We run a university walking laboratory and need small bipedal walking robot legs, without arms, to study how a human-like knee behaves in a gait.
Students will operate and repair them beside an open walkway.

1. Walk forward and back in a straight line on a level, dry indoor floor, and stand on one foot. No turning, no payload.
2. Each knee folds at least 130 degrees. As it folds, its centre of rotation moves backward and upward against the thigh, at least 20 mm in all.
3. We command and read the knee's effort, not only its angle. A hand can bend an unpowered knee.
4. It stands on straight legs without knee effort, with its weight anywhere from mid-foot to toe.
5. It lowers its hips at least 50 mm with both feet flat, holds that for a minute, and rises.
6. It shifts its centre of mass at least 5 mm forward while the legs stay still.
7. Standing, it fits within 650 mm high, 200 mm wide and 150 mm deep, and weighs at most 3 kg.
8. It runs on our three-cell lithium packs: 11.1 V, 1.3 Ah, 27 x 35 x 87 mm, 110 g. One charge gives at least 8 minutes of walking. Packs are charged off the robot.
9. A stop within a hand's reach cuts all drives, which stay dead until a deliberate restart. Losing power in a squat breaks nothing.
10. Our computer commands it over USB.
11. Any drive can be changed with hand tools.
12. We buy two a year and aim for 6,000 euros each, assembled, with no tooling charge.
13. The maker is a small prototype engineering firm with general machining, printing, welding, sheet work and electronics assembly. Its suppliers offer moulding, casting, gear cutting, heat treatment and coating.

# The design

**What one foot must carry**

1. **Loads.** My mass budget is 2.2 kg, but the detailed parts add up to an estimated 2.5 kg, so I design for that. One foot then carries 2.5 × 9.81 = 24.5 N. The toe's flat ends 57 mm ahead of the ankle; I count on 61 mm, its corner before rounding, so ankle and hip pitch see 24.5 × 0.061 = 1.5 N m. At the foot's outer edge, 51 mm from the roll axis, ankle roll sees 1.25 N m.

**A knee whose centre travels**

2. **Crossed four-bar.** A single pivot is simplest, but its centre doesn't move. Two rolling surfaces of about 20 mm radius would give the travel, but need bands that stretch and must be tensioned. I cross two links instead. Thigh pivots A and B are 41.3 mm apart, crank AC is 47.9 mm, follower BD 55.3 mm and shin CD 48.2 mm. Over 120 degrees of crank the shin folds 147 degrees, and the crossing point of the links moves 27 mm back by 90 degrees of fold, then 10 mm forward, and 22 mm up in all.

3. **Leverage.** When straight, the shin turns 2.95 times as fast as the crank. In a squat at 75 degrees of crank they turn equally fast, so the drive has most leverage where the knee is bent.

4. **Straight legs rest on a stopper.** The straight knee's centre lies 2 mm behind the hip axis. Weight from mid-foot to toe passes ahead of it and presses a striker between the cranks against a rubber pad. With all weight on one toe, the crank sees 24.5 × 0.063 × 2.95 = 4.6 N m. The pad, 39.5 mm from A, takes 4.6 / 0.0395 = 116 N. It stops the linkage 17 degrees of crank before B, C and D line up. NBR of 90 Shore A softens the landing, at the price of a little give in the knee's zero. In flexion, a rubber ring meets a bar at 120 degrees.

**Effort that can be felt and read**

5. **Knee drive.** A position servo's long gear train would hide the effort. I use a brushed motor, a current-sensing driver and only 58.9:1. One stage with a 10-tooth pinion would need a wheel of about 590 teeth, 295 mm across at module 0.5, so there are two: 10:80 and 11:81. At 85% efficiency, 13 mN m gives 0.65 N m rated at the crank; 45 mN m gives 2.25 N m peak.

6. **Gear materials and guard.** The first wheel is acetal. Its tooth force is 0.045 / 0.0025 = 18 N, and 18 / (5 × 0.5 × 0.4) = 18 MPa. Stall current would nearly double that, so the driver limits the motor to 7.5 A. The second mesh carries 0.36 / 0.00275 = 131 N, about 94 MPa on the same sum. It therefore has a hardened steel pinion and a hard-anodised 7075 wheel. It could also draw in a student's finger with those 131 N: a plain stopper block would leave a way in of 11 mm from below, and stop bar and motor leave 8.5 mm from behind. So the block reaches back round pinion and wheel as a fixed guard, 1 mm clear of their teeth. The cranks stay 10 mm away from it.

7. **Squat torque.** With the hip at 58 degrees, the crank at 75 and the ankle at 47, the hips drop 56 mm. About 1.8 kg stands above the knees, roughly over the ankles and 54 mm behind the knee centres. Each knee needs 0.5 × 1.8 × 9.81 × 0.054 = 0.48 N m, within its rating.

**Nine other axes at this price**

8. **Servos.** Strain-wave joint drives could use up the price by themselves, so I buy robot servos. Ankles, hip roll and trunk use the 4 N m class, rated 1.3 N m. Ankle roll's 1.25 N m is only 4% lower, on an estimated mass, so its fit isn't shown; how far out the gait may load the foot has to be worked out. On one leg, hip roll holds 1.8 kg at 46 mm, or 0.81 N m. Hip pitch also swings the leg and gets the 6.5 N m class, rated 2.2 N m. Forks and arms hold a horn on both sides of each joint servo, so its output shaft isn't loaded as a cantilever.

9. **Shifting balance.** A sliding mass needs a rail and another kind of drive. I tilt a mast instead, with a servo of the same type as the ankles'. Three steel rings, 0.138 kg together, stand 158 mm above its axis. At 45 degrees they alone move the centre of mass 0.138 × 158 × 0.707 / 2.5 = 6.2 mm.

**Stiff legs without tooling**

10. **Sheet structure.** Two sets a year can't pay for moulds or dies. Printed nylon has about a fortieth of aluminium's stiffness, so thin plates would flex. Most of the structure is laser-cut 1.5 mm 5052, which bends at a 1.5 mm radius. Knee plates and links are 2 mm 7075, a stronger alloy, because they carry pivots B, C and D. Shoulder screws in reamed holes align the knee plates.

11. **Pivots.** Shaft C carries 98 N on a straight leg with the weight on the toe. It bends over 17.5 mm each side: 49 × 17.5 / 6.1 = 141 MPa. It is hardened 420 steel, to leave room for knocks. All knee pivots run in greased bronze bushes.

12. **Feet.** Each is 111 × 72 mm, milled from ABS, which takes glue; acetal doesn't. Rubber at toe and heel lifts the screws off the floor. Threadlocker cracks ABS, so these screws have a dry patch.

**Power, stop and leads**

13. **Two packs.** At rated load the left side draws 7.4 A and the right 6.2 A. One pack would last 1.3 × 60 / 13.6 = 5.7 minutes; one per side gives 10.5 if drained, or 10.5 × 0.8 = 8.4 with the usual fifth left in. Each side has its own fuses.

14. **Stop.** A lever switch on the top bar drops a self-holding relay. A start button must pull it in again. Without power, another relay shorts each knee motor, so a bent knee sinks instead of dropping.

15. **Leads.** Hip pitch leads loop outside the hips, and ankle leads outside the ankles. Leads that cross a hip are first tied or clipped to the torso, so joint motion doesn't pull on plugs. Each ankle's linking lead has a wide bow behind it.

**Making**

- Laser-cut the sheet; bend forks, brackets and covers; ream pivot holes in a jig.
- Turn shafts, pins, bushes and mast parts; hob the gears.
- Mill feet, battery pockets, strikers and stopper blocks.
- Cut pads and treads from rubber sheet.
- Buy servos, motors, packs, collars, spacers and screws.

**Assembly and service**

1. Press in bushes, pins and clinch nuts.
2. Build the inner thigh side with stopper, stop bar and pinion shaft.
3. Add the cranks with output wheel and shaft C; close the thigh.
4. Fit motor, acetal wheel and inner arm.
5. Slide on sleeves and shin sides; add collars and followers.
6. Add ankle, foot, hip servo and outer arm.
7. Hang the legs under the shelf, which already carries hip roll servos, mast and pockets.
8. Add pelvis, back frame, leads and packs.

Servos come out by their screws, once the parts that close them in are off. A knee motor comes out sideways once the inner arm is off.

**Check against the brief**

1. Straight walking and one-foot standing: joint ratings suffice on paper with the weight near mid-foot; gait to be tested. There is no yaw axis.
2. Knee: fold met, 147 degrees. Travel: 30 mm back and up in the first 90 degrees, over the 20 asked; whether the centre may then come forward has to be asked of the laboratory.
3. Effort control and bending by hand: provided for, though the shorted motor lets an unpowered knee bend only slowly; friction to be tested.
4. Straight stance: met by geometry from mid-foot to toe. Weight on the heel needs almost the knee's peak, 24.5 × 0.029 × 2.95 = 2.1 N m.
5. Squat: 56 mm, met; the one-minute hold is within rating, to be tested warm. Rising can use 2.25 N m against 0.48 N m.
6. Balance shift: met, 6.2 mm from the rings alone.
7. Size: met, 586 mm high, about 170 mm wide over the ankle leads and 128 mm deep. Mass: estimated 2.5 kg, to be weighed.
8. Packs fit, but charged they give 12.6 V against the servos' 12 V: the servo maker must allow it, or the rails need regulators. The 8.4 minutes are too near 8 to be sure; the gait's mean current has to be worked out, then tested.
9. Stop and restart: met. Sinking from a squat is to be tested. Hips and ankles go limp too; the blow if the robot topples has to be worked out. A power cut with the crank at 600 degrees a second could load the acetal teeth to an estimated 60 MPa once. Acetal yields at about 65 MPa, so the controller keeps the crank to 300 degrees a second, which brings the blow to about 60 / 2 = 30 MPa; whether the gait keeps its pace has to be tested.
10. USB: met, through the rear cover.
11. Drive changes: met for the servos. For the knees it stays open: each robot needs a spare motor, its pinion already pressed on and its leads soldered, which isn't in the parts list yet; later spares must be stocked in the same state.
12. Price: not costed; parts and assembly must be priced against 6,000 euros before release. Catalogue servos, laser-cut sheet and the absence of moulds serve it.

Three more limits stay open. Full weight on a toe exceeds the ankle pitch servo's continuous rating, and a deeply bent knee on one leg exceeds the knee's; both are for short moments, but the heating over a gait has to be worked out, and the drives enlarged if they overheat. The open gears need a clean floor and fresh grease, which the laboratory has yet to confirm.

design.py (build123d, millimetres) builds the pieces and their assembly, and ends with product, the parts list, where each made piece names the folder of its shop programs. Its other words: bodies: what moves as one, the first standing still; joins: how the copies of a body hold; joints: a tree, each at 0 in the pose drawn; stops: copies that meet at the end of a range; loops: pins that close a linkage; couples: gears, screws, belts and cables; cables: drawn only; order: each copy with the way it comes from, and how far; show: about six seconds of the product at work; yearly: how many are made in a year; spec: the ratings, loads, sizes and flows of such a product; drives: what moves each axis; balances: it walks, flies, swims or balances. Part 1 of 3:

FILE: design.py
"""Small biped with crossed four-bar knees. It faces -y; its left leg is at +x."""
import math
from collections import defaultdict
from contextlib import contextmanager

from build123d import *


def polar(centre, radius, angle):
    return centre[0] + radius * math.cos(math.radians(angle)), centre[1] + radius * math.sin(math.radians(angle))


def grid(x, y):
    return [(i * x, j * y) for i in (-1, 1) for j in (-1, 1)]


# ---------------------------------------------------------------- sizes
# Stock and fits
SHEET, PLATE, BEND_R = 1.5, 2.0, 1.5
BEND_OUT = BEND_R + SHEET
M2, M2_5, M3, M4, M6 = 2.0, 2.5, 3.0, 4.0, 6.0
CLEAR = {M2: 2.2, M2_5: 2.7, M3: 3.4}
PITCH = {M2: 0.4, M2_5: 0.45, M3: 0.5, M4: 0.7, M6: 1.0}
RUN, PRESS, LEAD_IN, EDGE = 0.04, 0.03, 0.3, 0.5
END_PLAY, FLOAT = 0.1, 0.2  # at a collar, which is set; at each end of what lies between two plates
SNUG = 0.02  # the play of what locates one part on another
CHANNEL_PLAY = 0.3  # a bracket is bent this much wider than its servo
# Fitted screws locate the knee's plates: a ground shoulder in reamed holes, and an M3 thread
FITTED_D, FITTED_SHORT, FITTED_LONG, FITTED_THREAD, FITTED_HEAD, FITTED_SEAT = 4, 3, 5, 6, (7, 1.5), 2
# Threads in sheet are self-clinching nuts, S-M2-2 and S-M3-2
CLINCH_D, CLINCH_H, CLINCH_SHANK, CLINCH_SHANK_L, CLINCH_HOLE = 6.35, 1.5, 4.2, 1.38, 4.25

# Servos: the output axis is z, the case reaches along +x
SERVO_L, SERVO_W, SERVO_H, SERVO_NOSE, SERVO_EDGE = 53, 24, 38, 12, 3
SERVO_HOLES = [(x, y) for x in (SERVO_EDGE - SERVO_NOSE, SERVO_L - SERVO_NOSE - SERVO_EDGE) for y in (SERVO_EDGE - SERVO_W / 2, SERVO_W / 2 - SERVO_EDGE)]
SERVO_TAIL = SERVO_L - SERVO_NOSE
SERVO_SEAMS, SERVO_NOTCH = (-12, 3), (2.5, 7)
HIP_SERVO_L, HIP_SERVO_W, HIP_SERVO_H = 51, 32, 39.5
SERVO_CORNER, HIP_SERVO_CORNER, SEAM = 2, 4, 0.4
HIP_SERVO_HOLES = [(x, y) for x in (7, 35) for y in (SERVO_EDGE - HIP_SERVO_W / 2, HIP_SERVO_W / 2 - SERVO_EDGE)]
SERVO_THREAD, SERVO_GAP = 6, 2  # depth of the corner threads; room between a case and its bracket's web
HORN_D, HORN_T, HORN_NECK, HORN_R, HORN_SHAFT = 20, 4, 12, 7.5, 6
HORN_H, FREE_HORN_H, HIP_HORN_H = 6, 7, 5.75  # from the case to each horn's face
HORN_FLOAT = 0.5  # a free horn slides in this far on its boss to enter a fork, and its screws draw it out again
HORN_PILOT_D, HORN_PILOT_H = 6.8, 1
HORN_HOLES = [(HORN_R, 0), (0, HORN_R), (-HORN_R, 0), (0, -HORN_R)]
IDLER_D, IDLER_L = 8, 4
SOCKET, SOCKET_SUNK, SOCKET_X, SOCKET_Y = (9, 4, 6), 2, 19, 6.5
FORK_GAP = SERVO_H + HORN_H + FREE_HORN_H
FORK_SHIFT = (FREE_HORN_H - HORN_H) / 2
FORK_SLOT, FORK_FLARE, FORK_HALF, FORK_HOLES = 7, 1, 18, grid(11, 20)
WEB_TO_SCREW = SHEET + SERVO_GAP + SERVO_EDGE

# Axes, from the floor up
LEG_X, ROLL_X = 42, 29
TREAD, SOLE = 1, 3
FOOT_FORK_H, ANKLE_FORK_H, HIP_FORK_H, TRUNK_FORK_H = 28, 19.5, 19.5, 24.5
ANKLE_ROLL_Z = TREAD + SOLE + FOOT_FORK_H
ANKLE_WEB_Z = ANKLE_ROLL_Z + SERVO_W / 2 + SERVO_GAP + SHEET
ANKLE_PITCH_Z = ANKLE_WEB_Z + ANKLE_FORK_H
KNEE_Y, KNEE_Z = -11.5, 189  # pivot B, the origin of all leg plates
HIP_PITCH_Z = 301
HIP_WEB_Z = HIP_PITCH_Z + HIP_SERVO_W / 2 + SERVO_GAP + SHEET
HIP_ROLL_Y, HIP_ROLL_Z = 12.5, HIP_WEB_Z + HIP_FORK_H
SHELF_Z = HIP_ROLL_Z + SERVO_TAIL + SERVO_GAP + SHEET  # underside
TRUNK_Y, TRUNK_Z = -12.5, SHELF_Z + SHEET + TRUNK_FORK_H

# Foot: the left one, from its middle
FOOT_W, FOOT_X, FOOT_H = 72, 44, 24
TOE_TIP, TOE_BACK, HEEL_FRONT, HEEL_TIP = -70, -28.5, 23, 42
FOOT_SIDE = [(-61, 0, 12), (33, 0, 6), (HEEL_TIP, 4.5, 1.5), (HEEL_FRONT + 8.5, FOOT_H, 1), (TOE_BACK - 2.5, FOOT_H, 2), (TOE_TIP + 2, 12, 2), (TOE_TIP, 7.5, 3)]
TOE_TREAD, HEEL_TREAD = (-39, 8.5), (24, 7.5)  # where each begins under the sole, and how far it goes up the slope
TOE_HOLLOW, TOE_HOLLOW_Y, TOE_FLOOR, TOE_CORNER, TOE_FILLET = (63, 32), -47, 3.5, 5.5, 4
HEEL_RECESS_W, HEEL_RECESS_X, HEEL_RECESS_Y, FOOT_CORNER = 46, -5, 30, 3.5  # room for the fork's rear ear
SOLE_WINDOW, SOLE_WINDOW_X, FOOT_FORK_NOTCH = (13, 44), 13, 20  # room for the servo's tail at 30 degrees of roll
FOOT_FORK_HOLES, CSK_D = [(x, y) for x in (-5, 11) for y in (-17, 17)], 6.8
FOOT_HOLES = [(x + ROLL_X - FOOT_X, y + FORK_SHIFT) for x, y in FOOT_FORK_HOLES]

# Knee, in (y, z) from pivot B
PIVOT_A, PIVOT_B, PIVOT_C, PIVOT_D = (40.5, 8), (0, 0), (0, -17.5), (46.5, -30)
HIP = (-KNEE_Y, HIP_PITCH_Z - KNEE_Z)
ANKLE = (-KNEE_Y, ANKLE_PITCH_Z - KNEE_Z)
PIVOT, BUSH_D, BUSH_FLANGE, FLANGE_T = 4, 6, 8, 1
SHAFT, SHAFT_BUSH_D, SHAFT_BUSH_FLANGE = 6, 8, 12
COLLAR_D, COLLAR_L, SHAFT_COLLAR_D, SHAFT_COLLAR_L, SLEEVE_D, SLEEVE_BORE = 9, 5, 11, 4, 6, 4.2
SET_GROOVE_D, SET_GROOVE_W = 3.6, 2.65  # a pivot collar's screw sits in it, which sets the end play
# Across the leg, from its middle to each plate's nearer face
CRANK_X, THIGH_X, SHIN_X, FOLLOWER_X = 2, 13, SERVO_H / 2, 25.5
THIGH_OUT, SHIN_OUT = THIGH_X + SHEET, SHIN_X + SHEET
GEAR_ROOM, ARM_ROOM = 12, 10
HIP_SERVO_X = LEG_X + (ARM_ROOM - GEAR_ROOM) / 2
SLEEVE_L = SHIN_OUT - CRANK_X - PLATE - 2 * FLANGE_T - 2 * FLOAT
SHAFT_C_L = 2 * (SHIN_OUT + PLATE + END_PLAY + COLLAR_L)
JOURNAL_L = END_PLAY + FLANGE_T + PLATE + END_PLAY + COLLAR_L
PIN_B_SHOULDER = FOLLOWER_X - FLANGE_T - END_PLAY - THIGH_OUT - PLATE
PIN_D_SHOULDER = FOLLOWER_X - FLANGE_T - END_PLAY - SHIN_OUT - PLATE
PIN_SPIGOT, PIN_SEAT, PIN_RELIEF, WASHER = 7, 1.8, (3.1, 1.1), (4.3, 9, 0.8)
INPUT_INNER, INPUT_OUTER = THIGH_OUT + FLANGE_T, THIGH_OUT + FLANGE_T + END_PLAY + SHAFT_COLLAR_L

# Knee gears: 10:80 and 11:81, 58.9:1 in all. The pinions are shifted out and their tips turned down, the wheels shifted in
GEAR_MODULE, GEAR_SHIFT, TOPPED = 0.5, 0.4, 0.1
PINION_TEETH, WHEEL_TEETH, SHAFT_TEETH = 10, 80, 11
OUTPUT_TEETH = 81
BACKLASH, GEARS_PASS = 0.05, 0.85
KNEE_RATIO = WHEEL_TEETH / PINION_TEETH * OUTPUT_TEETH / SHAFT_TEETH
LAY_ANGLE, MOTOR_ANGLE = 140, 107
LAY = polar(PIVOT_A, GEAR_MODULE * (SHAFT_TEETH + OUTPUT_TEETH) / 2, LAY_ANGLE)
MOTOR = polar(LAY, GEAR_MODULE * (PINION_TEETH + WHEEL_TEETH) / 2, MOTOR_ANGLE)
HUB_D, HUB_BOLT_R, HUB_BOLT_ANGLES = 17, 5.75, (0, 120, 240)
HUB_BOLTS = [polar((0, 0), HUB_BOLT_R, a) for a in HUB_BOLT_ANGLES]
# A dowel in the output gear clocks and drives both cranks, by their tails
TAIL_REACH, TAIL_ANGLE, TAIL_R, DOWEL, DOWEL_L, DOWEL_PLAY = 15.5, -55.5, 4.5, 3, 16, 0.01
TAIL = polar(PIVOT_A, TAIL_REACH, TAIL_ANGLE)
OUTPUT_HUB_L, OUTPUT_FACE, OUTPUT_BOSS_D = 1, 7, 8.5
OUTPUT_BOSS_L = THIGH_OUT - PLATE - END_PLAY - CRANK_X - PLATE - OUTPUT_HUB_L - OUTPUT_FACE  # it runs against the outer bush
OUTPUT_HOLES, OUTPUT_HOLE_D = [polar((0, 0), 13, a) for a in range(45, 360, 45)], 7
# The acetal gear slides on over a cross pin, which its slot then shuts in, and an E-clip keeps it there
WHEEL_HUB_D, WHEEL_HUB_L, WHEEL_FACE, WHEEL_X, WHEEL_SLOT_L, WHEEL_SLOT_DEPTH = 15, 3.8, 5, THIGH_X + PLATE + FLOAT, 12, 2.5
CROSS_PIN, CROSS_PIN_L = 2, 10
E_CLIP_BORE, E_CLIP_D, E_CLIP_T, E_CLIP_MOUTH, E_CLIP_GROOVE, E_CLIP_LAND = 3.2, 7, 0.6, 2.7, 0.65, 1  # DIN 6799
LAY_BODY_D, LAY_NECK_D, LAY_NECK_FROM, LAY_TEETH_FROM, LAY_TEETH_TO = 6, 4.5, -5, 4.5, 12  # the hob runs out in the neck
LAY_SHOULDER, LAY_END = FLANGE_T + FLOAT - THIGH_X, THIGH_OUT + FLANGE_T
LAY_PIN, LAY_GROOVE = CROSS_PIN / 2 - WHEEL_X - WHEEL_SLOT_DEPTH, -WHEEL_X - WHEEL_HUB_L - WHEEL_FACE - E_CLIP_GROOVE
LAY_START = LAY_GROOVE - E_CLIP_LAND
PINION_FROM, PINION_FACE, MOTOR_KNURL_D, MOTOR_SHAFT_HOLE = 5, 7, 2.38, 6  # the pinion is pressed onto the shaft's knurl
# The motor has the face, boss and shaft of an RS-380
MOTOR_D, MOTOR_L, MOTOR_CAP, MOTOR_BOSS, MOTOR_BOSS_H, MOTOR_SHAFT, MOTOR_SHAFT_L, MOTOR_SCREW_R = 29, 35, 3, 10, 2.6, 2.3, 16.4, 8.5
MOTOR_RATED, MOTOR_STALL = 0.013, 0.084  # N m
MOTOR_STALL_AMPS, MOTOR_LIMIT_AMPS = 14, 7.5  # the driver's limit keeps the acetal teeth under 20 MPa
MOTOR_TERMINALS, MOTOR_TERMINAL_R, MOTOR_CAP_HOLES = (120, -15), 17.5, [(0, -11), (0, 11)]
MOTOR_TAG, MOTOR_TAG_ANGLE, MOTOR_TAG_CORNER, MOTOR_TAG_HOLE = (23, 3.5, 1), 230, 1, 1
MOTOR_SCREWS = [polar(MOTOR, MOTOR_SCREW_R, a) for a in (MOTOR_ANGLE + 90, MOTOR_ANGLE - 90)]  # clear of the wheel

# Screws and spacers of the leg, from pivot B
THIGH_SPACER, STOP_BAR = (-1.5, 62), (39.5, 32.5)
ARM_SPACERS = [(2, 71), (40.5, 54)]
GEAR_SPACER = (-0.5, 36)
BLOCK_SMALL_SCREW, BLOCK_SCREW, KNEE_PLATE_SCREW = (-1.5, 23), (-1.5, 14), (16, 4)
SHIN_SCREWS, SHIN_SPACER = [(0.5, -29), (32.5, -38)], (37, -46)
ANKLE_SCREWS = [(ANKLE[0] + y, ANKLE[1] + x) for x, y in SERVO_HOLES[2:]]
STRIKER_SCREW = (12, -17)
THIGH_FRONT, THIGH_REAR = -6.5, 46.5
ARM_SLOTS, ARM_SLOT_W = [((16, 95), (31.5, 73.5)), ((24, 101), (38.5, 80))], 4
SPACER_AF, SPACER_STUD = {M2: 4, M3: 7}, 6

# Ways for the cables
BUS_D, MOTOR_LEADS_D, LEAD_SLOT, LEAD_SLOT_W, LEAD_HOLE, LEAD_HOLE_D = 3, 4.6, ((14, 71), (11, 80)), 11, (-8, 501), 6
GROMMET_WALL, CLIP_T, CLIP_W, CLIP_REACH, TIE_T, TIE_W = 1, 0.8, 7, 7, 1, 2.5
# On the torso: a post between the hips, to which both legs' leads are tied, and a clip for the trunk's lead
POST_D, POST_L, POST_THREAD, POST_NECK_D, POST_NECK_L, POST_TIE, LEG_LEADS_D, TRUNK_CLIP_Z = 8, 40, 11, 6, 3, 36.5, 5.5, 460
POST_TIE_Z, LEG_LEADS_X = SHELF_Z - POST_TIE, (POST_D + LEG_LEADS_D) / 2

# Stopper
STOP_U, BLOCK_DEPTH, BLOCK_BOTTOM, BLOCK_H, BLOCK_THREAD = 1, 15, 9.5, 19.5, 9
GUARD_END, GUARD_GAP = 31, 1  # the block reaches back this far, round the second pair of gears, and keeps fingers out of their mesh
HOLDER_D, HOLDER_H, HOLDER_STUD, HOLDER_CUP, PAD_D, PAD_H = 15, 10, 14, 1, 13, 8
HOLDER_RELIEF, HOLDER_LEAD = (4.6, 2), 0.7  # at the thread's ends
STRIKER_TOP = BLOCK_BOTTOM - HOLDER_H + HOLDER_CUP - PAD_H
CRANK_R = 6
COLLAR_ROOM = 2  # the follower's hollow keeps this far from the collar of shaft C, which takes 2.7 degrees of crank and 700 N on the pad
STRIKER_W, STRIKER_REAR, STRIKER_CORNER, TONGUE_LOW, TONGUE_NOSE = 15, 17, 2, 5.5, 5
STRIKER_HOLES = [(PIVOT + 0.3, (0, 0)), (CLEAR[M3], (STRIKER_SCREW[0], STRIKER_SCREW[1] - PIVOT_C[1]))]
STRIKER_T = STRIKER_TOP - PIVOT_C[1] - CRANK_R
# In flexion a rubber ring on the dowel meets the stop bar's drum; 9 degrees on the cranks' tails do, before a plate could reach a gear
KNEE_FOLD, BUFFER_D, BUFFER_T, BAR_D, DRUM_D, BAR_THREAD = 120, 13, 3, 6, 13, 9

# Hip
HIP_BRACKET_Y = (-11, 39)
HIP_FORK_Y = HIP_ROLL_Y + FORK_SHIFT
HIP_SCREWS = grid(13, 18)  # about the middle of the hip servo and of the fork
CAP_HALF = 16
ROLL_CAP_HOLES, ROLL_CAP_STAY = grid(10, 12.5), (9.5, 17.5)
ROLL_CAP_SCREWS = [(s * ROLL_X + x, HIP_ROLL_Y + y) for s in (1, -1) for x, y in ROLL_CAP_HOLES]
# The trunk fork has two nuts of its own in the shelf, and shares a screw with each roll cap
SHARED_SCREWS = [(x, y) for x, y in ROLL_CAP_SCREWS if abs(x) < ROLL_X and y < HIP_ROLL_Y]
TRUNK_SCREWS = [(x, TRUNK_Y - 11) for x, _ in SHARED_SCREWS]
TRUNK_FORK_HOLES = [(y - TRUNK_Y, FORK_SHIFT - x) for x, y in TRUNK_SCREWS + SHARED_SCREWS]
TRUNK_CAP_HOLES = grid(8.5, 8.5)

# Pelvis and torso
PELVIS_RISE = 17
PELVIS_TOP = SHELF_Z - PELVIS_RISE
PELVIS_HALF, PELVIS_FRONT, PELVIS_REAR, PELVIS_FRONT_H, PELVIS_SIDE_H, PELVIS_SIDE_FROM = 69.5, -40, 48, 43, 26, -21
PELVIS_SLOT_W, PELVIS_SLOT_FROM = 96, -11  # for the roll servos and the cables
PELVIS_SPACERS = [(s * 59, y) for s in (1, -1) for y in (9, 24.5)]
DRIVER, DRIVER_X, DRIVER_Z, DRIVER_HOLES, DRIVER_RISE = (60, 38), 36.5, 345.5, grid(26.5, 16), 12
BOARD_T, BOARD_CORNER, VOLTS, SERVO_STALL_AMPS = 1.6, 2, 11.1, 3
SHELF_HALF, SHELF_FRONT, SHELF_REAR, SKIRT_H, SKIRT_HALF = 63.5, -31, 33, 16, 50
SHELF_TAB_H, SHELF_NOTCH = 15, (11, 47)
POCKET, POCKET_WALL, POCKET_FLOOR, POCKET_X, POCKET_Y = (34, 42, 51), 2.5, 6, 49, -16.5
POCKET_CORNER, POCKET_EDGE, POCKET_SCREWS = 5.5, 2.5, [(0, -7), (0, 7)]
POCKET_RELIEF_D, POCKET_RELIEF_H = 5.5, 2  # over the head of a roll cap's screw
POCKET_RELIEFS = [(s * (ROLL_X + ROLL_CAP_HOLES[2][0] - POCKET_X), HIP_ROLL_Y + ROLL_CAP_HOLES[2][1] - POCKET_Y) for s in (1, -1)]
PACK = (27, 35, 87)
PACK_Y = POCKET_Y - POCKET[1] / 2 + POCKET_WALL + PACK[1] / 2
FOAM, FOAM_Z = (15, 3, 30), 22  # stuck on each pack's back; the pocket squeezes it by a third
BACK_HALF, BACK_BOTTOM, BACK_TOP, COVER_TOP, BACK_GAP, BACK_POST_X = 60.5, 371, 516, 501, 20, 55
BACK_LOW_Z, BACK_HIGH_Z, BAR_H = 376.5, 496, 10
BAR_Z = BACK_TOP - BAR_H / 2
TAB_SCREWS = [(x, BACK_LOW_Z - BACK_BOTTOM) for x in (-5, 5)]
BRACE, BRACE_FLANGE, BRACE_NOTCH, BRACE_X = (27, 50), 13, 4.5, 8
BRACE_FOOT_SCREWS, BRACE_BACK_SCREWS = (10, 21.5), (14, 44)  # from the corner of shelf and back plate
BRACE_FEET = [(0, SHELF_REAR - along) for along in BRACE_FOOT_SCREWS]
BRACE_SCREWS = [(0, SHELF_Z + SHEET + up - BACK_BOTTOM) for up in BRACE_BACK_SCREWS]
CONTROLLER, CONTROLLER_Z, CONTROLLER_RISE = (104, 80), 428, 6
CONTROLLER_HOLES = [(x, y) for x in (-48, 48) for y in (-23, 36)]
# The pads of the boards' sockets, from each board's middle; those of the controller's legs come in pairs, left and right
DRIVER_POWER, DRIVER_MOTOR, DRIVER_SIGNAL = (-25, 6.5), (-25, -6.5), (20.5, 0)
# An XT30U pair: the shell's section, the male's and the female's shell and nose along the pins, and the pins with their solder cups
XT30, XT30_KEY, XT30_WALL, XT30_MALE_L, XT30_FEMALE_L, XT30_NOSE = (5.2, 10.2), 1.2, 0.6, 9.8, 4.2, 5.5
XT30_PINS, XT30_PIN_D, XT30_CUP_D, XT30_CUP_L, XT30_HOLE = [(0, -2.5), (0, 2.5)], 2, 2.6, 3, 2.7
XT30_MATED = XT30_MALE_L + XT30_FEMALE_L
PACK_PLUG, SIGNAL_PLUG, ENCODER_PLUG = (39, 23), (42.5, 6.5), (45.5, -8)
KNEE_PLUG, ANKLE_PLUG, ROLL_PLUG, HIP_PLUG = (7.5, -31), (21.5, -27), (34, -30.5), (45.2, -30.5)
TRUNK_PLUG, MAIN_PLUG, STOP_PLUG, START_PLUG = (27, -8), (37, 33.5), (-13, 33.5), (-37, 33.5)
TRUNK_CLIP = (TRUNK_PLUG[0] - CLIP_REACH, TRUNK_CLIP_Z - BACK_BOTTOM)
VENT, VENT_PITCH, VENTS = (30, 8), (35, 12.5), (3, 7)  # air for the controller
BACK_WINDOW, BACK_WINDOW_X, BACK_WINDOW_Z = (34, 54), 27, 425
# Main switch and start button stand upright on two tabs of the cover, ahead of its face, where no fall reaches them
TAB_TOP, TAB_X, TAB_W, TAB_REACH, TAB_HOLE, COVER_NOTCH_W, TAB_RELIEF = 486, 22, 18, 16, 9, 68, 2
TOGGLE_D, TOGGLE_PITCH, TOGGLE_BODY, TOGGLE_BUSH_L = 6, 0.75, (13, 8, 10), 7
STOP_SWITCH, STOP_SWITCH_X, STOP_SWITCH_HOLES = (20, 10, 6.5), -2, [(-4.75, -1), (4.75, -1)]
SWITCH_SCREW_HEAD = 3.8

# Trunk weight
ROD_D, ROD_L = 9, 128
ROD_FLANGE_D, ROD_FLANGE_T, ROD_HUB_D, ROD_HUB_H, ROD_SEAT, ROD_SET_Z = 32, 6, 15, 21, 3, 13
WEIGHT_D, WEIGHT_H, WEIGHTS = 27, 11.5, 3
CAP_TOP = TRUNK_Z + SERVO_TAIL + SERVO_GAP + SHEET

ON_Z = (Align.CENTER, Align.CENTER, Align.MIN)
UNDER_Z = (Align.CENTER, Align.CENTER, Align.MAX)


# ---------------------------------------------------------------- sketches
def rounded(corners):
    """A polygon through (x, y) or (x, y, corner radius)."""
    with BuildSketch() as sketch:
        with BuildLine():
            Polyline(*[c[:2] for c in corners], close=True)
        make_face()
        for x, y, radius in (c for c in corners if len(c) == 3):
            fillet(sketch.vertices().sort_by_distance((x, y, 0))[0], radius)
    face = sketch.sketch.face()
    return Sketch([face if face.normal_at().Z > 0 else -face])


def wrapped(circles):
    """An outline drawn anticlockwise round circles (x, y, radius) and along their tangents; a negative radius is hollow."""
    lines = []
    for (x0, y0, r0), (x1, y1, r1) in zip(circles, circles[1:] + circles[:1]):
        out = math.degrees(math.atan2(y1 - y0, x1 - x0) - math.acos((r0 - r1) / math.hypot(x1 - x0, y1 - y0)))
        lines.append((polar((x0, y0), r0, out), polar((x1, y1), r1, out), out))
    with BuildSketch() as sketch:
        with BuildLine():
            for (x, y, radius), (_, start, came), (end, far, goes) in zip(circles, lines[-1:] + lines, lines):
                sweep = (goes - came) % 360 if radius > 0 else -((came - goes) % 360)
                ThreePointArc(start, polar((x, y), radius, came + sweep / 2), end)
                Line(end, far)
        make_face()
    return sketch.sketch


def slots(ends, width):
    with BuildSketch() as sketch:
        for a, b in ends:
            SlotCenterPoint(((a[0] + b[0]) / 2, (a[1] + b[1]) / 2), b, width)
    return sketch.sketch


def discs(*groups):
    """Round holes, in groups of (diameter, centres)."""
    with BuildSketch() as sketch:
        for diameter, centres in groups:
            with Locations(*centres):
                Circle(diameter / 2)
    return sketch.sketch


def tip_diameter(module, teeth, shift):
    return module * (teeth + 2 + 2 * shift) - (TOPPED if shift > 0 else 0)


def involute(module, teeth, shift):
    """Spur teeth of 20 degrees, with one tooth on +x."""
    pressure = math.radians(20)
    pitch = module * teeth / 2
    base, tip, root = pitch * math.cos(pressure), tip_diameter(module, teeth, shift) / 2, pitch - module * (1.25 - shift)
    thick = module * (math.pi / 2 + 2 * shift * math.tan(pressure)) - BACKLASH

    def flank(radius, middle, side):
        roll = math.acos(min(base / radius, 1))
        return polar((0, 0), radius, middle + side * math.degrees(thick / 2 / pitch + math.tan(pressure) - pressure - math.tan(roll) + roll))

    low, step, edges = max(base, root), 360 / teeth, []
    for middle in (k * step for k in range(teeth)):
        for side in (-1, 1):
            edges.append(Edge.make_three_point_arc(*[flank(r, middle, side) for r in (low, (low + tip) / 2, tip)]))
            if low > root:
                edges.append(Edge.make_line(flank(root, middle, side), flank(low, middle, side)))
        edges.append(Edge.make_three_point_arc(flank(tip, middle, -1), polar((0, 0), tip, middle), flank(tip, middle, 1)))
        edges.append(Edge.make_three_point_arc(flank(root, middle, 1), polar((0, 0), root, middle + step / 2), flank(root, middle + step, -1)))
    return Sketch([Face(Wire(edges))])


def turned(profile):
    """Half a section through (radius, z), to revolve about z."""
    return Plane.XZ * rounded(profile)


def bent_section(left, right, left_h, right_h):
    """A sheet on y = 0 with an edge folded up at each side."""
    return rounded([(left, left_h), (left, 0, BEND_OUT), (right, 0, BEND_OUT), (right, right_h), (right - SHEET, right_h),
                    (right - SHEET, SHEET, BEND_R), (left + SHEET, SHEET, BEND_R), (left + SHEET, left_h)])


# ---------------------------------------------------------------- forks and brackets
def channel(gap, ear, ear_holes, web_holes, slot_z=None):
    """A U of sheet: the web on z = 0, and two ears of one outline that face each other across y."""
    reach, half = 60, gap / 2 + SHEET
    with BuildPart() as part:
        extrude(Plane.YZ * bent_section(-half, half, reach, reach), reach, both=True)
        extrude(Plane.XZ * rounded(ear), reach, both=True, mode=Mode.INTERSECT)
        extrude(Plane.XZ * discs(ear_holes), reach, both=True, mode=Mode.SUBTRACT)
        if slot_z:
            extrude(Plane.XZ * slots([((0, slot_z), (0, reach))], FORK_SLOT), reach, both=True, mode=Mode.SUBTRACT)
        extrude(discs(web_holes), SHEET, mode=Mode.SUBTRACT)
    return part.part


def fork(height, left, right, web_holes):
    """Each ear seats a horn's pilot in its slot and holds the horn by three screws; left and right are the ends of the web."""
    top, nose, shoulder = height + 3.5, 10.5, 6

    def side(end):
        tip = [(nose, top, 3), (FORK_SLOT / 2 + FORK_FLARE, top), (FORK_SLOT / 2 - FORK_FLARE, top - 3 * FORK_FLARE)]
        return [(end, 0)] + ([(end, shoulder, 3)] if abs(end) > nose else []) + [(math.copysign(x, end), *rest) for x, *rest in tip]

    screws = [(-HORN_R, height), (HORN_R, height), (0, height - HORN_R)]
    return channel(FORK_GAP, side(right) + side(left)[::-1], (CLEAR[M2], screws), web_holes, height)


def make_foot_fork():
    with BuildPart() as part:
        add(fork(FOOT_FORK_H, -10.5, 30, (CLINCH_HOLE, FOOT_FORK_HOLES)))
        with BuildSketch():
            with Locations((FOOT_FORK_NOTCH, 0)):
                RectangleRounded(FOOT_FORK_NOTCH, SERVO_H + 3, 2, align=(Align.MIN, Align.CENTER))
        extrude(amount=SHEET, mode=Mode.SUBTRACT)
    return part.part


def make_ankle_fork():
    return fork(ANKLE_FORK_H, -FORK_HALF, FORK_HALF, (CLEAR[M2], FORK_HOLES))


def make_hip_fork():
    return fork(HIP_FORK_H, -10.5, 31, (CLEAR[M2], [(HIP_SERVO_X - ROLL_X + x, y) for x, y in HIP_SCREWS]))


def make_trunk_fork():
    return fork(TRUNK_FORK_H, -FORK_HALF, FORK_HALF, (CLEAR[M2], TRUNK_FORK_HOLES))


def make_ankle_bracket():
    """Over the roll servo's long side; the origin is above the roll axis."""
    left, right, edge, lobe = -SERVO_NOSE, SERVO_TAIL, 7, 10
    ear = [(left, 0), (right, 0), (right, lobe, 2.5), (right - 6.5, lobe, 2.5), (right - 8, edge, 1), (left + 8, edge, 1), (left + 6.5, lobe, 2.5), (left, lobe, 2.5)]
    screws = [(x, WEB_TO_SCREW) for x, _ in SERVO_HOLES[::2]]
    return channel(SERVO_H + CHANNEL_PLAY, ear, (CLEAR[M2], screws), (CLINCH_HOLE, [(LEG_X + FORK_SHIFT - ROLL_X + y, x) for x, y in FORK_HOLES]))


def make_hip_bracket():
    """Over the hip pitch servo; the origin is above the pitch axis, and x runs to the rear."""
    front, rear = HIP_BRACKET_Y
    ear = [(front, 0), (rear, 0), (rear, 10, 2.5), (2.5, 10, 3), (-1, 7.5, 3), (front, 7.5, 1.5)]
    screws = [(x, WEB_TO_SCREW) for x, _ in HIP_SERVO_HOLES[::2]]
    return channel(HIP_SERVO_H + CHANNEL_PLAY, ear, (CLEAR[M2], screws), (CLINCH_HOLE, [(HIP_FORK_Y + y, x) for x, y in HIP_SCREWS]))


CAP_SCREWS = [(y, WEB_TO_SCREW) for _, y in SERVO_HOLES[2:]]
STAY_SCREW = (SERVO_W / 2 - SERVO_EDGE, WEB_TO_SCREW + SERVO_L - 2 * SERVO_EDGE)


def servo_cap(half, web_holes):
    """Over a servo's far end."""
    return channel(SERVO_H + CHANNEL_PLAY, [(-half, 0), (half, 0), (half, 10, 3), (-half, 10, 3)], (CLEAR[M2], CAP_SCREWS), web_holes)


def make_roll_cap():
    """The left one. Its ear on +y runs on past the horn, on the outer side, and stays the servo's nose."""
    (inner, outer), (x, z), lobe = ROLL_CAP_STAY, STAY_SCREW, 2.7
    stay = [(0, 7), (outer, 7), (outer, 40, 10), (x + 4, z + lobe, 2.5), (x - lobe, z + lobe, 2.5), (x - lobe, z - 2, 1), (inner, z - 5, 2), (inner, 17, 5), (2.5, 10, 5), (0, 10)]
    ear = Plane.XZ.offset(-(SERVO_H + CHANNEL_PLAY) / 2)
    with BuildPart() as part:
        add(servo_cap(outer, (CLINCH_HOLE, ROLL_CAP_HOLES)))
        extrude(ear * rounded(stay), -SHEET)
        extrude(ear * discs((CLEAR[M2], [*CAP_SCREWS, STAY_SCREW])), -SHEET, mode=Mode.SUBTRACT)
    return part.part


def make_right_roll_cap():
    """Mirrored, so that neither stay stands behind the knee drivers' plugs."""
    return mirror(make_roll_cap(), Plane.YZ)


def make_trunk_cap():
    return servo_cap(CAP_HALF, (CLEAR[M2], TRUNK_CAP_HOLES))


# ---------------------------------------------------------------- foot
def make_left_foot():
    with BuildPart() as part:
        extrude(Plane.YZ * rounded(FOOT_SIDE), FOOT_W / 2, both=True)
        with BuildSketch(Plane.XY.offset(SOLE)):  # the bay between toe and heel
            with Locations((0, (TOE_BACK + HEEL_FRONT) / 2)):
                Rectangle(FOOT_W, HEEL_FRONT - TOE_BACK)
            with Locations((HEEL_RECESS_X, HEEL_RECESS_Y / 2)):
                RectangleRounded(HEEL_RECESS_W, HEEL_RECESS_Y, FOOT_CORNER)
        extrude(amount=FOOT_H, mode=Mode.SUBTRACT)
        with BuildSketch():
            with Locations((SOLE_WINDOW_X, 0)):
                RectangleRounded(*SOLE_WINDOW, FOOT_CORNER)
        extrude(amount=SOLE, mode=Mode.SUBTRACT)
        with BuildPart(mode=Mode.SUBTRACT) as hollow:
            with BuildSketch(Plane.XY.offset(TOE_FLOOR)):
                with Locations((0, TOE_HOLLOW_Y)):
                    RectangleRounded(*TOE_HOLLOW, TOE_CORNER)
            extrude(amount=FOOT_H)
            fillet(hollow.edges().group_by(Axis.Z)[0], TOE_FILLET)
        with Locations(*[Location((x, y, 0), (180, 0, 0)) for x, y in FOOT_HOLES]):
            CounterSinkHole(CLEAR[M3] / 2, CSK_D / 2, SOLE, 90)
    return part.part


def make_right_foot():
    return mirror(make_left_foot(), Plane.YZ)


def tread_line(start, rise, corner, tip):
    """Along the sole to its corner, and up the slope toward the tip: the three points, and the corner's radius."""
    slope = math.degrees(math.atan2(tip[1], tip[0] - corner[0]))
    return [(start, 0), corner[:2], polar(corner, rise, slope)], corner[2]


TOE_LINE, HEEL_LINE = tread_line(*TOE_TREAD, FOOT_SIDE[0], FOOT_SIDE[-1]), tread_line(*HEEL_TREAD, FOOT_SIDE[1], FOOT_SIDE[2])


def tread(points, radius, side):
    """Rubber sheet, stuck on with contact glue; the origin is the foot's."""
    with BuildPart() as part:
        with BuildSketch(Plane.YZ):
            with BuildLine():
                FilletPolyline(*points, radius=radius)
                offset(amount=TREAD, side=side)
            make_face()
        extrude(amount=FOOT_W / 2, both=True)
    return part.part


def make_toe_tread():
    return tread(*TOE_LINE, Side.LEFT)


def make_heel_tread():
    return tread(*HEEL_LINE, Side.RIGHT)


# ---------------------------------------------------------------- leg plates
def make_shin_plate():
    bottom = ANKLE_SCREWS[0][1] - 4
    with BuildPart() as part:
        extrude(rounded([(-6, -22.5, 5), (-1, bottom, 2), (24.5, bottom, 2), (43, -41, 5), (36, -32, 5)]), SHEET)
        extrude(slots([((7.5, -40.5), (10.5, -79))], 5), SHEET, mode=Mode.SUBTRACT)
        extrude(rounded([(17.5, -40, 1.2), (19, -56, 1.2), (29.5, -55.5, 1.2), (33, -44, 1.2)]), SHEET, mode=Mode.SUBTRACT)
        extrude(wrapped([(21, -63.5, 1.5), (21.5, -78, 1.2), (25.5, -63.5, 1.5)]), SHEET, mode=Mode.SUBTRACT)
        extrude(discs((FITTED_D, SHIN_SCREWS), (CLEAR[M3], [SHIN_SPACER]), (CLEAR[M2], ANKLE_SCREWS)), SHEET, mode=Mode.SUBTRACT)
    return part.part


def make_shin_knee_plate():
    with BuildPart() as part:
        extrude(wrapped([(*PIVOT_C, 6.3), (-2.5, -30, 3.5), (4, -61, -27.5), (32, -28, 14.5), (*PIVOT_D, 5.5), (19, -25, 22)]), PLATE)
        extrude(discs((BUSH_D, [PIVOT_C]), (PIVOT, [PIVOT_D]), (FITTED_D, SHIN_SCREWS)), PLATE, mode=Mode.SUBTRACT)
    return part.part


def make_thigh_knee_plate():
    with BuildPart() as part:
        extrude(wrapped([(THIGH_FRONT + 4, 15, 4), (THIGH_FRONT + 12, -1, 12), (22, 8, 24), (42.5, -2, 3), (34, 14, -13), (1, 1, 18)]), PLATE)
        extrude(discs((PIVOT, [PIVOT_B]), (FITTED_D, [BLOCK_SCREW, KNEE_PLATE_SCREW])), PLATE, mode=Mode.SUBTRACT)
    return part.part


def make_follower():
    """The link from B to D, hollowed where the collar of shaft C passes."""
    with BuildPart() as part:
        extrude(wrapped([(0.5, -3, 8.5), (-3, -6, 4), (*PIVOT_C, -COLLAR_D / 2 - COLLAR_ROOM), (8.5, -15, 2), (12, -26, -9), (*PIVOT_D, 6.2)]), PLATE)
        extrude(discs((BUSH_D, [PIVOT_B, PIVOT_D])), PLATE, mode=Mode.SUBTRACT)
    return part.part


def make_crank():
    """The link from A to C; the striker lies on its level edge, and the dowel goes through its tail."""
    bolts = [polar(PIVOT_A, HUB_BOLT_R, TAIL_ANGLE + a) for a in HUB_BOLT_ANGLES]
    with BuildPart() as part:
        extrude(wrapped([(*PIVOT_C, CRANK_R), (18, -12.5, 10), (42, -12, -5), (*TAIL, TAIL_R), (*PIVOT_A, 9.5), (19, PIVOT_C[1] + CRANK_R + 4, -4)]), PLATE)
        extrude(discs((SHAFT, [PIVOT_A]), (BUSH_D, [PIVOT_C]), (DOWEL + DOWEL_PLAY, [TAIL]), (CLEAR[M2_5], bolts), (CLEAR[M3], [STRIKER_SCREW])), PLATE, mode=Mode.SUBTRACT)
    return part.part


def thigh_outline():
    return wrapped([(THIGH_FRONT + 2, 10, 2), (*PIVOT_B, -8), (*KNEE_PLATE_SCREW, 5.5), (*PIVOT_A, 9.5), (THIGH_REAR + 20, 26, -20),
                    (*ARM_SPACERS[1], 6), (*ARM_SPACERS[0], 5), (THIGH_FRONT + 2, 74, 2)])


def thigh_holes():
    return discs((SHAFT_BUSH_D, [PIVOT_A]), (BUSH_D, [LAY]), (FITTED_D, [KNEE_PLATE_SCREW, BLOCK_SCREW, STOP_BAR]),
                 (CLEAR[M2], [BLOCK_SMALL_SCREW]), (CLEAR[M3], [THIGH_SPACER, *ARM_SPACERS]))


def make_inner_thigh_plate():
    with BuildPart() as part:
        extrude(thigh_outline(), SHEET)
        extrude(thigh_holes(), SHEET, mode=Mode.SUBTRACT)
        extrude(discs((MOTOR_BOSS, [MOTOR]), (CLEAR[M2_5], MOTOR_SCREWS), (CLEAR[M3], [GEAR_SPACER])), SHEET, mode=Mode.SUBTRACT)
    return part.part


def make_outer_thigh_plate():
    with BuildPart() as part:
        extrude(thigh_outline(), SHEET)
        extrude(thigh_holes(), SHEET, mode=Mode.SUBTRACT)
        extrude(discs((MOTOR_D + 1, [MOTOR])), SHEET, mode=Mode.SUBTRACT)
        extrude(slots([((35, 24), (30.5, 16))], 5), SHEET, mode=Mode.SUBTRACT)  # to see and grease the gears
    return part.part


def arm_holes():
    return discs((FORK_SLOT, [HIP]), (CLEAR[M2], [(HIP[0] + x, HIP[1] + y) for x, y in HORN_HOLES]), (CLEAR[M3], ARM_SPACERS))


def make_inner_arm():
    """It also covers the first pair of gears."""
    with BuildPart() as part:
        extrude(wrapped([(*HIP, 10.5), (4.5, 85, 10), (-2.5, 24, 3), (17, 31, 10), (THIGH_REAR - 5, 44, 5), (THIGH_REAR - 10, 81, 10)]), SHEET)
        extrude(arm_holes(), SHEET, mode=Mode.SUBTRACT)
        extrude(discs((CLEAR[M3], [GEAR_SPACER]), (MOTOR_SHAFT_HOLE, [MOTOR])), SHEET, mode=Mode.SUBTRACT)
        extrude(slots(ARM_SLOTS, ARM_SLOT_W), SHEET, mode=Mode.SUBTRACT)
        extrude(slots([LEAD_SLOT], LEAD_SLOT_W), SHEET, mode=Mode.SUBTRACT)  # for the motor's leads
    return part.part


def make_outer_arm():
    with BuildPart() as part:
        extrude(wrapped([(*HIP, 10.5), (6, 85, 10), (*ARM_SPACERS[0], 6), (*MOTOR, -19.5), (*ARM_SPACERS[1], 6), (THIGH_REAR - 10, 81, 10)]), SHEET)
        extrude(arm_holes(), SHEET, mode=Mode.SUBTRACT)
        extrude(slots(ARM_SLOTS, ARM_SLOT_W), SHEET, mode=Mode.SUBTRACT)
    return part.part


# ---------------------------------------------------------------- knee shafts and gears
def bush_profile(outside, flange):
    """The flange stands on z = 0; the body goes down into its plate."""
    r = (outside + PRESS) / 2
    return [(0, -PLATE), (r - 0.2, -PLATE), (r, 0.3 - PLATE), (r, 0), (flange / 2, 0), (flange / 2, FLANGE_T), (0, FLANGE_T)]


def bush(bore, outside, flange):
    with BuildPart() as part:
        revolve(turned(bush_profile(outside, flange)), Axis.Z)
        Hole(bore / 2)
        chamfer(part.edges().filter_by(GeomType.CIRCLE).group_by(SortBy.RADIUS)[0], LEAD_IN)
    return part.part


def make_pivot_bush():
    return bush(PIVOT, BUSH_D, BUSH_FLANGE)


def make_shaft_bush():
    return bush(SHAFT, SHAFT_BUSH_D, SHAFT_BUSH_FLANGE)


def groove(diameter, width, *starts):
    """What a grooving tool takes out of a pivot, from each start toward +z."""
    with BuildPart() as part:
        with BuildSketch(*[Plane.XY.offset(z) for z in starts]):
            Circle(PIVOT)
            Circle(diameter / 2, mode=Mode.SUBTRACT)
        extrude(amount=width)
    return part.part


def set_groove(end):
    """Where the groove for a collar's screw begins, if the collar is flush with that end."""
    return end - math.copysign(COLLAR_L / 2, end) - SET_GROOVE_W / 2


def stepped(steps, start, lead=LEAD_IN):
    """The (radius, z) of a shaft of (diameter, length) steps, with a lead-in at both ends and before a press seat."""
    points, z = [], start
    for diameter, length in steps:
        seat = points and 0 < diameter / 2 - points[-1][0] < RUN + PRESS
        points += [(diameter / 2, z + (lead if seat else 0)), (diameter / 2, z + length)]
        z += length
    first, last = points[0][0], points[-1][0]
    return [(0, start), (first - lead, start), (first, start + lead), *points[1:-1], (last, z - lead), (last - lead, z), (0, z)]


def pin_profile(shoulder):
    return stepped([(M4, PIN_SPIGOT - PIN_SEAT), (PIVOT + PRESS, PIN_SEAT), (SLEEVE_D, shoulder), (PIVOT - RUN, JOURNAL_L)], -PIN_SPIGOT, EDGE)


def stub_pin(shoulder):
    """Pressed into a knee plate up to the shoulder, at z = 0, and drawn tight there by a nut."""
    with BuildPart() as part:
        revolve(turned(pin_profile(shoulder)), Axis.Z)
        add(groove(*PIN_RELIEF, -PIN_SEAT - PIN_RELIEF[1]), mode=Mode.SUBTRACT)  # thread relief
        add(groove(SET_GROOVE_D, SET_GROOVE_W, set_groove(shoulder + JOURNAL_L)), mode=Mode.SUBTRACT)
    return part.part


def make_pin_b():
    return stub_pin(PIN_B_SHOULDER)


def make_pin_d():
    return stub_pin(PIN_D_SHOULDER)


def make_shaft_c():
    with BuildPart() as part:
        Cylinder((PIVOT - RUN) / 2, SHAFT_C_L)
        chamfer(part.edges().filter_by(GeomType.CIRCLE), LEAD_IN)
        add(groove(SET_GROOVE_D, SET_GROOVE_W, set_groove(-SHAFT_C_L / 2), set_groove(SHAFT_C_L / 2)), mode=Mode.SUBTRACT)
    return part.part


def make_sleeve():
    with BuildPart() as part:
        Cylinder(SLEEVE_D / 2, SLEEVE_L, align=ON_Z)
        Hole(SLEEVE_BORE / 2)
    return part.part


INPUT_PROFILE = stepped([(SHAFT - RUN, INPUT_INNER - CRANK_X), (HUB_D, 2 * CRANK_X), (SHAFT - RUN, INPUT_OUTER - CRANK_X)], -INPUT_INNER)


def make_input_shaft():
    """Cranks and output gear are bolted through its flange."""
    with BuildPart() as part:
        revolve(turned(INPUT_PROFILE), Axis.Z)
        extrude(discs((CLEAR[M2_5], HUB_BOLTS)), CRANK_X, both=True, mode=Mode.SUBTRACT)
    return part.part


def lay_profile(teeth_d, journal=PIVOT - RUN):
    return stepped([(journal, LAY_SHOULDER - LAY_START), (LAY_BODY_D, LAY_TEETH_FROM - LAY_SHOULDER), (teeth_d, LAY_TEETH_TO - LAY_TEETH_FROM),
                    (journal, LAY_END - LAY_TEETH_TO)], LAY_START)


def make_pinion_shaft():
    """Its shoulder and the acetal gear's hub hold it on the inner bush."""
    with BuildPart() as part:
        revolve(turned(lay_profile(LAY_NECK_D)), Axis.Z)
        add(groove(LAY_NECK_D, LAY_TEETH_FROM - LAY_NECK_FROM, LAY_NECK_FROM), mode=Mode.SUBTRACT)
        add(groove(E_CLIP_BORE, E_CLIP_GROOVE, LAY_GROOVE), mode=Mode.SUBTRACT)
        extrude(Plane.XY.offset(LAY_TEETH_FROM) * involute(GEAR_MODULE, SHAFT_TEETH, GEAR_SHIFT), LAY_TEETH_TO - LAY_TEETH_FROM, dir=(0, 0, 1))
        with Locations(Location((0, 0, LAY_PIN), (0, 90, 0))):
            Cylinder((CROSS_PIN + DOWEL_PLAY) / 2, PIVOT, mode=Mode.SUBTRACT)
    return part.part


def make_output_gear():
    """The dowel is pressed in on +x."""
    length = OUTPUT_HUB_L + OUTPUT_FACE + OUTPUT_BOSS_L
    with BuildPart() as part:
        Cylinder(HUB_D / 2, OUTPUT_HUB_L, align=ON_Z)
        extrude(Plane.XY.offset(OUTPUT_HUB_L) * involute(GEAR_MODULE, OUTPUT_TEETH, -GEAR_SHIFT), OUTPUT_FACE, dir=(0, 0, 1))
        Cylinder(OUTPUT_BOSS_D / 2, length, align=ON_Z)
        extrude(discs((SHAFT, [(0, 0)]), (M2_5, HUB_BOLTS), (DOWEL - PRESS, [(TAIL_REACH, 0)]), (OUTPUT_HOLE_D, OUTPUT_HOLES)), length, mode=Mode.SUBTRACT)
    return part.part


def make_acetal_gear():
    with BuildPart() as part:
        Cylinder(WHEEL_HUB_D / 2, WHEEL_HUB_L, align=ON_Z)
        extrude(Plane.XY.offset(WHEEL_HUB_L) * involute(GEAR_MODULE, WHEEL_TEETH, -GEAR_SHIFT), WHEEL_FACE, dir=(0, 0, 1))
        Hole(PIVOT / 2)
        with BuildSketch():
            SlotOverall(WHEEL_SLOT_L, CROSS_PIN + SNUG)
        extrude(amount=WHEEL_SLOT_DEPTH, mode=Mode.SUBTRACT)
    return part.part


def make_motor_pinion():
    with BuildPart() as part:
        extrude(involute(GEAR_MODULE, PINION_TEETH, GEAR_SHIFT), PINION_FACE, dir=(0, 0, 1))
        Hole(MOTOR_SHAFT / 2)
    return part.part

# ---------------------------------------------------------------- stopper
def make_stopper_block():
    """The origin is under the holder's thread. The rear part guards the second pair of gears, and is alike for both legs."""
    gears = [(tip_diameter(GEAR_MODULE, teeth, shift) + 2 * GUARD_GAP, [(at[0] - STOP_U, at[1] - BLOCK_BOTTOM)])
             for teeth, shift, at in ((SHAFT_TEETH, GEAR_SHIFT, LAY), (OUTPUT_TEETH, -GEAR_SHIFT, PIVOT_A))]
    with BuildPart() as part:
        with Locations((0, -BLOCK_DEPTH / 2, 0)):
            Box(2 * THIGH_X, BLOCK_DEPTH / 2 + GUARD_END - STOP_U, BLOCK_H, align=(Align.CENTER, Align.MIN, Align.MIN))
        extrude(Plane.YZ * discs(*gears), THIGH_X, both=True, mode=Mode.SUBTRACT)
        Hole(M6 / 2)
        for size, (u, v) in ((M3, BLOCK_SCREW), (M2, BLOCK_SMALL_SCREW)):
            with Locations(*[Location((s * THIGH_X, u - STOP_U, v - BLOCK_BOTTOM), (0, s * 90, 0)) for s in (1, -1)]):
                Cylinder(size / 2, BLOCK_THREAD, align=UNDER_Z, mode=Mode.SUBTRACT)
                if size == M3:  # the fitted screw's seat
                    Cylinder(FITTED_D / 2, FITTED_SEAT, align=UNDER_Z, mode=Mode.SUBTRACT)
    return part.part


def make_stopper_holder():
    """Its stud screws into the block, down to z = 0; a shim there would stop the knee earlier, and none is fitted."""
    with BuildPart() as part:
        Cylinder(HOLDER_D / 2, HOLDER_H, align=UNDER_Z)
        Cylinder(M6 / 2, HOLDER_STUD, align=ON_Z)
        chamfer(part.edges().sort_by(Axis.Z)[-1], HOLDER_LEAD)
        Cylinder(M6 / 2, HOLDER_RELIEF[1], align=ON_Z, mode=Mode.SUBTRACT)
        Cylinder(HOLDER_RELIEF[0] / 2, HOLDER_RELIEF[1], align=ON_Z)
        with Locations((0, 0, -HOLDER_H)):
            Cylinder(PAD_D / 2, HOLDER_CUP, align=ON_Z, mode=Mode.SUBTRACT)
    return part.part


def make_stopper_pad():
    """Hard rubber, 90 Shore A, about 400 N/mm: it gives 0.15 mm at the drive's peak, and 0.3 when the robot stands on the toe of a straight leg."""
    with BuildPart() as part:
        Cylinder(PAD_D / 2 - 0.05, PAD_H, align=ON_Z)
    return part.part


def make_striker():
    """The origin is pivot C; its tongue lies between the cranks."""
    front, under = THIGH_FRONT, CRANK_R
    with BuildPart() as part:
        extrude(Plane.YZ * rounded([(front, under), (front, -TONGUE_LOW, TONGUE_NOSE), (STRIKER_REAR, -TONGUE_LOW), (STRIKER_REAR, under)]), CRANK_X, both=True)
        with BuildSketch(Plane.XY.offset(under)):
            with Locations((0, (front + STRIKER_REAR) / 2)):
                RectangleRounded(STRIKER_W, STRIKER_REAR - front, STRIKER_CORNER)
        extrude(amount=STRIKER_T)
        extrude(Plane.YZ * discs(*[(size, [at]) for size, at in STRIKER_HOLES]), CRANK_X, both=True, mode=Mode.SUBTRACT)
    return part.part


DRUM_HALF = CRANK_X + PLATE
BAR_PROFILE = stepped([(BAR_D, THIGH_X - DRUM_HALF), (DRUM_D, 2 * DRUM_HALF), (BAR_D, THIGH_X - DRUM_HALF)], -THIGH_X, 0.2)


def make_stop_bar():
    """The thigh's rear spacer; a fitted screw at each end brings the two plates into line."""
    with BuildPart() as part:
        revolve(turned(BAR_PROFILE), Axis.Z)
        with Locations(Location((0, 0, THIGH_X)), Location((0, 0, -THIGH_X), (180, 0, 0))):
            CounterBoreHole(M3 / 2, FITTED_D / 2, FITTED_SEAT, BAR_THREAD)
    return part.part


def make_buffer():
    """Hard rubber, 90 Shore A. A knee that sinks on its brake stops within the 2 mm that it stands proud of the tails."""
    with BuildPart() as part:
        Cylinder(BUFFER_D / 2, BUFFER_T, align=ON_Z)
        Hole(DOWEL / 2)
    return part.part


# ---------------------------------------------------------------- pelvis and torso
def hanging(plane_x):
    """A plane through the origin, upright, whose y points down."""
    return Plane(origin=(0, 0, 0), x_dir=plane_x, z_dir=Vector(plane_x).cross(Vector(0, 0, -1)))


def make_pelvis_shell():
    """Its top face is z = 0."""
    half, front, rear, start = PELVIS_HALF, PELVIS_FRONT, PELVIS_REAR, PELVIS_SIDE_FROM
    with BuildPart() as part:
        extrude(hanging((1, 0, 0)).offset(start) * bent_section(-half, half, PELVIS_SIDE_H, PELVIS_SIDE_H), rear - start, dir=(0, 1, 0))
        apron = [(front, PELVIS_FRONT_H), (front, 0, BEND_OUT), (start, 0), (start, SHEET), (front + SHEET, SHEET, BEND_R), (front + SHEET, PELVIS_FRONT_H)]
        extrude(hanging((0, 1, 0)) * rounded(apron), half, both=True)
        fillet(part.edges().filter_by(Axis.Y).group_by(Axis.Z)[0], 2)
        fillet(part.edges().filter_by(Axis.X).filter_by_position(Axis.Z, -PELVIS_SIDE_H - 0.1, -PELVIS_SIDE_H + 0.1), 1.5)
        reliefs = [((s * (half - BEND_OUT - 1), start - 1), (s * (half + 2), start - 1)) for s in (1, -1)]
        extrude(slots(reliefs, 2), -SHEET, mode=Mode.SUBTRACT)
        with BuildSketch():
            with Locations((0, PELVIS_SLOT_FROM)):
                RectangleRounded(PELVIS_SLOT_W, 2 * rear, 3, align=(Align.CENTER, Align.MIN))
        extrude(amount=-SHEET, mode=Mode.SUBTRACT)
        extrude(discs((CLEAR[M3], PELVIS_SPACERS)), -SHEET, mode=Mode.SUBTRACT)
        screws = [(s * DRIVER_X + x, DRIVER_Z - PELVIS_TOP + z) for s in (1, -1) for x, z in DRIVER_HOLES]
        extrude(Plane.XZ.offset(-front) * discs((CLEAR[M2], screws)), -SHEET, mode=Mode.SUBTRACT)
    return part.part


def make_shelf():
    """Its top face is z = 0. The skirt hangs in front, and three tabs at the rear carry the back plate."""
    half, top = SHELF_HALF, SHELF_Z + SHEET
    with BuildPart() as part:
        extrude(hanging((0, 1, 0)) * bent_section(SHELF_FRONT, SHELF_REAR, SKIRT_H, SHELF_TAB_H), half, both=True)
        for s in (1, -1):
            corner = [(s * half, -BEND_OUT - 0.5), (s * half, -SKIRT_H), (s * SKIRT_HALF, -SKIRT_H)]
            extrude(Plane.XZ.offset(-SHELF_FRONT) * rounded(corner), -SHEET, mode=Mode.SUBTRACT)
        with BuildSketch():
            with Locations(*[(s * sum(SHELF_NOTCH) / 2, SHELF_REAR - BEND_OUT - 2) for s in (1, -1)]):
                RectangleRounded(SHELF_NOTCH[1] - SHELF_NOTCH[0], 10, 1, align=(Align.CENTER, Align.MIN))
        extrude(amount=-SHELF_TAB_H, mode=Mode.SUBTRACT)
        pockets = [(s * POCKET_X + x, POCKET_Y + y) for s in (1, -1) for x, y in POCKET_SCREWS]
        extrude(discs((CLEAR[M3], PELVIS_SPACERS + BRACE_FEET), (CLEAR[M2], ROLL_CAP_SCREWS + pockets), (CLINCH_HOLE, TRUNK_SCREWS)), -SHEET, mode=Mode.SUBTRACT)
        tabs = [(x, z + BACK_BOTTOM - top) for x, z in TAB_SCREWS + posts(BACK_LOW_Z)]
        extrude(Plane.XZ.offset(-SHELF_REAR) * discs((CLINCH_HOLE, tabs)), SHEET, mode=Mode.SUBTRACT)
    return part.part


def posts(*heights):
    """Spacers of the back frame, from the middle of the plates' lower edge."""
    return [(s * BACK_POST_X, z - BACK_BOTTOM) for z in heights for s in (1, -1)]


def make_back_plate():
    with BuildPart() as part:
        with BuildSketch():
            RectangleRounded(2 * BACK_HALF, BACK_TOP - BACK_BOTTOM, 3, align=(Align.CENTER, Align.MIN))
            with Locations(*[(s * sum(SHELF_NOTCH) / 2, SHELF_Z + SHEET + 6 - BACK_BOTTOM) for s in (1, -1)]):
                RectangleRounded(SHELF_NOTCH[1] - SHELF_NOTCH[0], 40, 3, align=(Align.CENTER, Align.MAX), mode=Mode.SUBTRACT)
            with Locations(*[(s * BACK_WINDOW_X, BACK_WINDOW_Z - BACK_BOTTOM) for s in (1, -1)]):
                RectangleRounded(*BACK_WINDOW, 5, mode=Mode.SUBTRACT)
        extrude(amount=SHEET)
        board = [(x, CONTROLLER_Z - BACK_BOTTOM + z) for x, z in CONTROLLER_HOLES]
        screws = posts(BACK_LOW_Z, BACK_HIGH_Z, BAR_Z) + TAB_SCREWS + BRACE_SCREWS
        extrude(discs((CLEAR[M3], screws), (CLEAR[M2], board), (CLINCH_HOLE, [TRUNK_CLIP])), SHEET, mode=Mode.SUBTRACT)
        extrude(discs((LEAD_HOLE_D, [(LEAD_HOLE[0], LEAD_HOLE[1] - BACK_BOTTOM)])), SHEET, mode=Mode.SUBTRACT)  # for the stop switch's leads
    return part.part


def make_back_brace():
    """A gusset on z = 0, with one flange on the shelf (y = 0) and one on the back plate (x = 0). It takes a push on the top bar."""
    (foot, back), notch = BRACE, BRACE_NOTCH
    flange = rounded([(0, BRACE_FLANGE), (0, 0, BEND_OUT), (notch, 0), (notch, SHEET), (SHEET, SHEET, BEND_R), (SHEET, BRACE_FLANGE)])
    with BuildPart() as part:
        extrude(rounded([(notch, notch, 1), (notch, BEND_OUT), (foot, BEND_OUT), (foot, 2 * notch, 2), (2 * notch, back, 2), (BEND_OUT, back), (BEND_OUT, notch)]), SHEET)
        extrude(Plane.YZ.offset(notch) * flange, foot - notch, dir=(1, 0, 0))
        extrude(Plane.XZ.offset(-notch) * flange, back - notch, dir=(0, 1, 0))
        extrude(Plane.XZ * discs(*[(size, [(along, BRACE_X)]) for size, along in zip((CLEAR[M3], CLINCH_HOLE), BRACE_FOOT_SCREWS)]), -SHEET, mode=Mode.SUBTRACT)
        extrude(Plane.YZ * discs((CLINCH_HOLE, [(up, BRACE_X) for up in BRACE_BACK_SCREWS])), SHEET, mode=Mode.SUBTRACT)
    return part.part


POST_PROFILE = stepped([(POST_D, POST_L)], -POST_L, EDGE)


def make_tie_post():
    """It hangs from z = 0, on the brace's rear screw. The tie lies in its neck, and can't slide off."""
    with BuildPart() as part:
        revolve(turned(POST_PROFILE), Axis.Z)
        with BuildSketch(Plane.XY.offset(-POST_TIE)):
            Circle(POST_D)
            Circle(POST_NECK_D / 2, mode=Mode.SUBTRACT)
        extrude(amount=POST_NECK_L / 2, both=True, mode=Mode.SUBTRACT)
        Hole(M3 / 2, POST_THREAD)
    return part.part
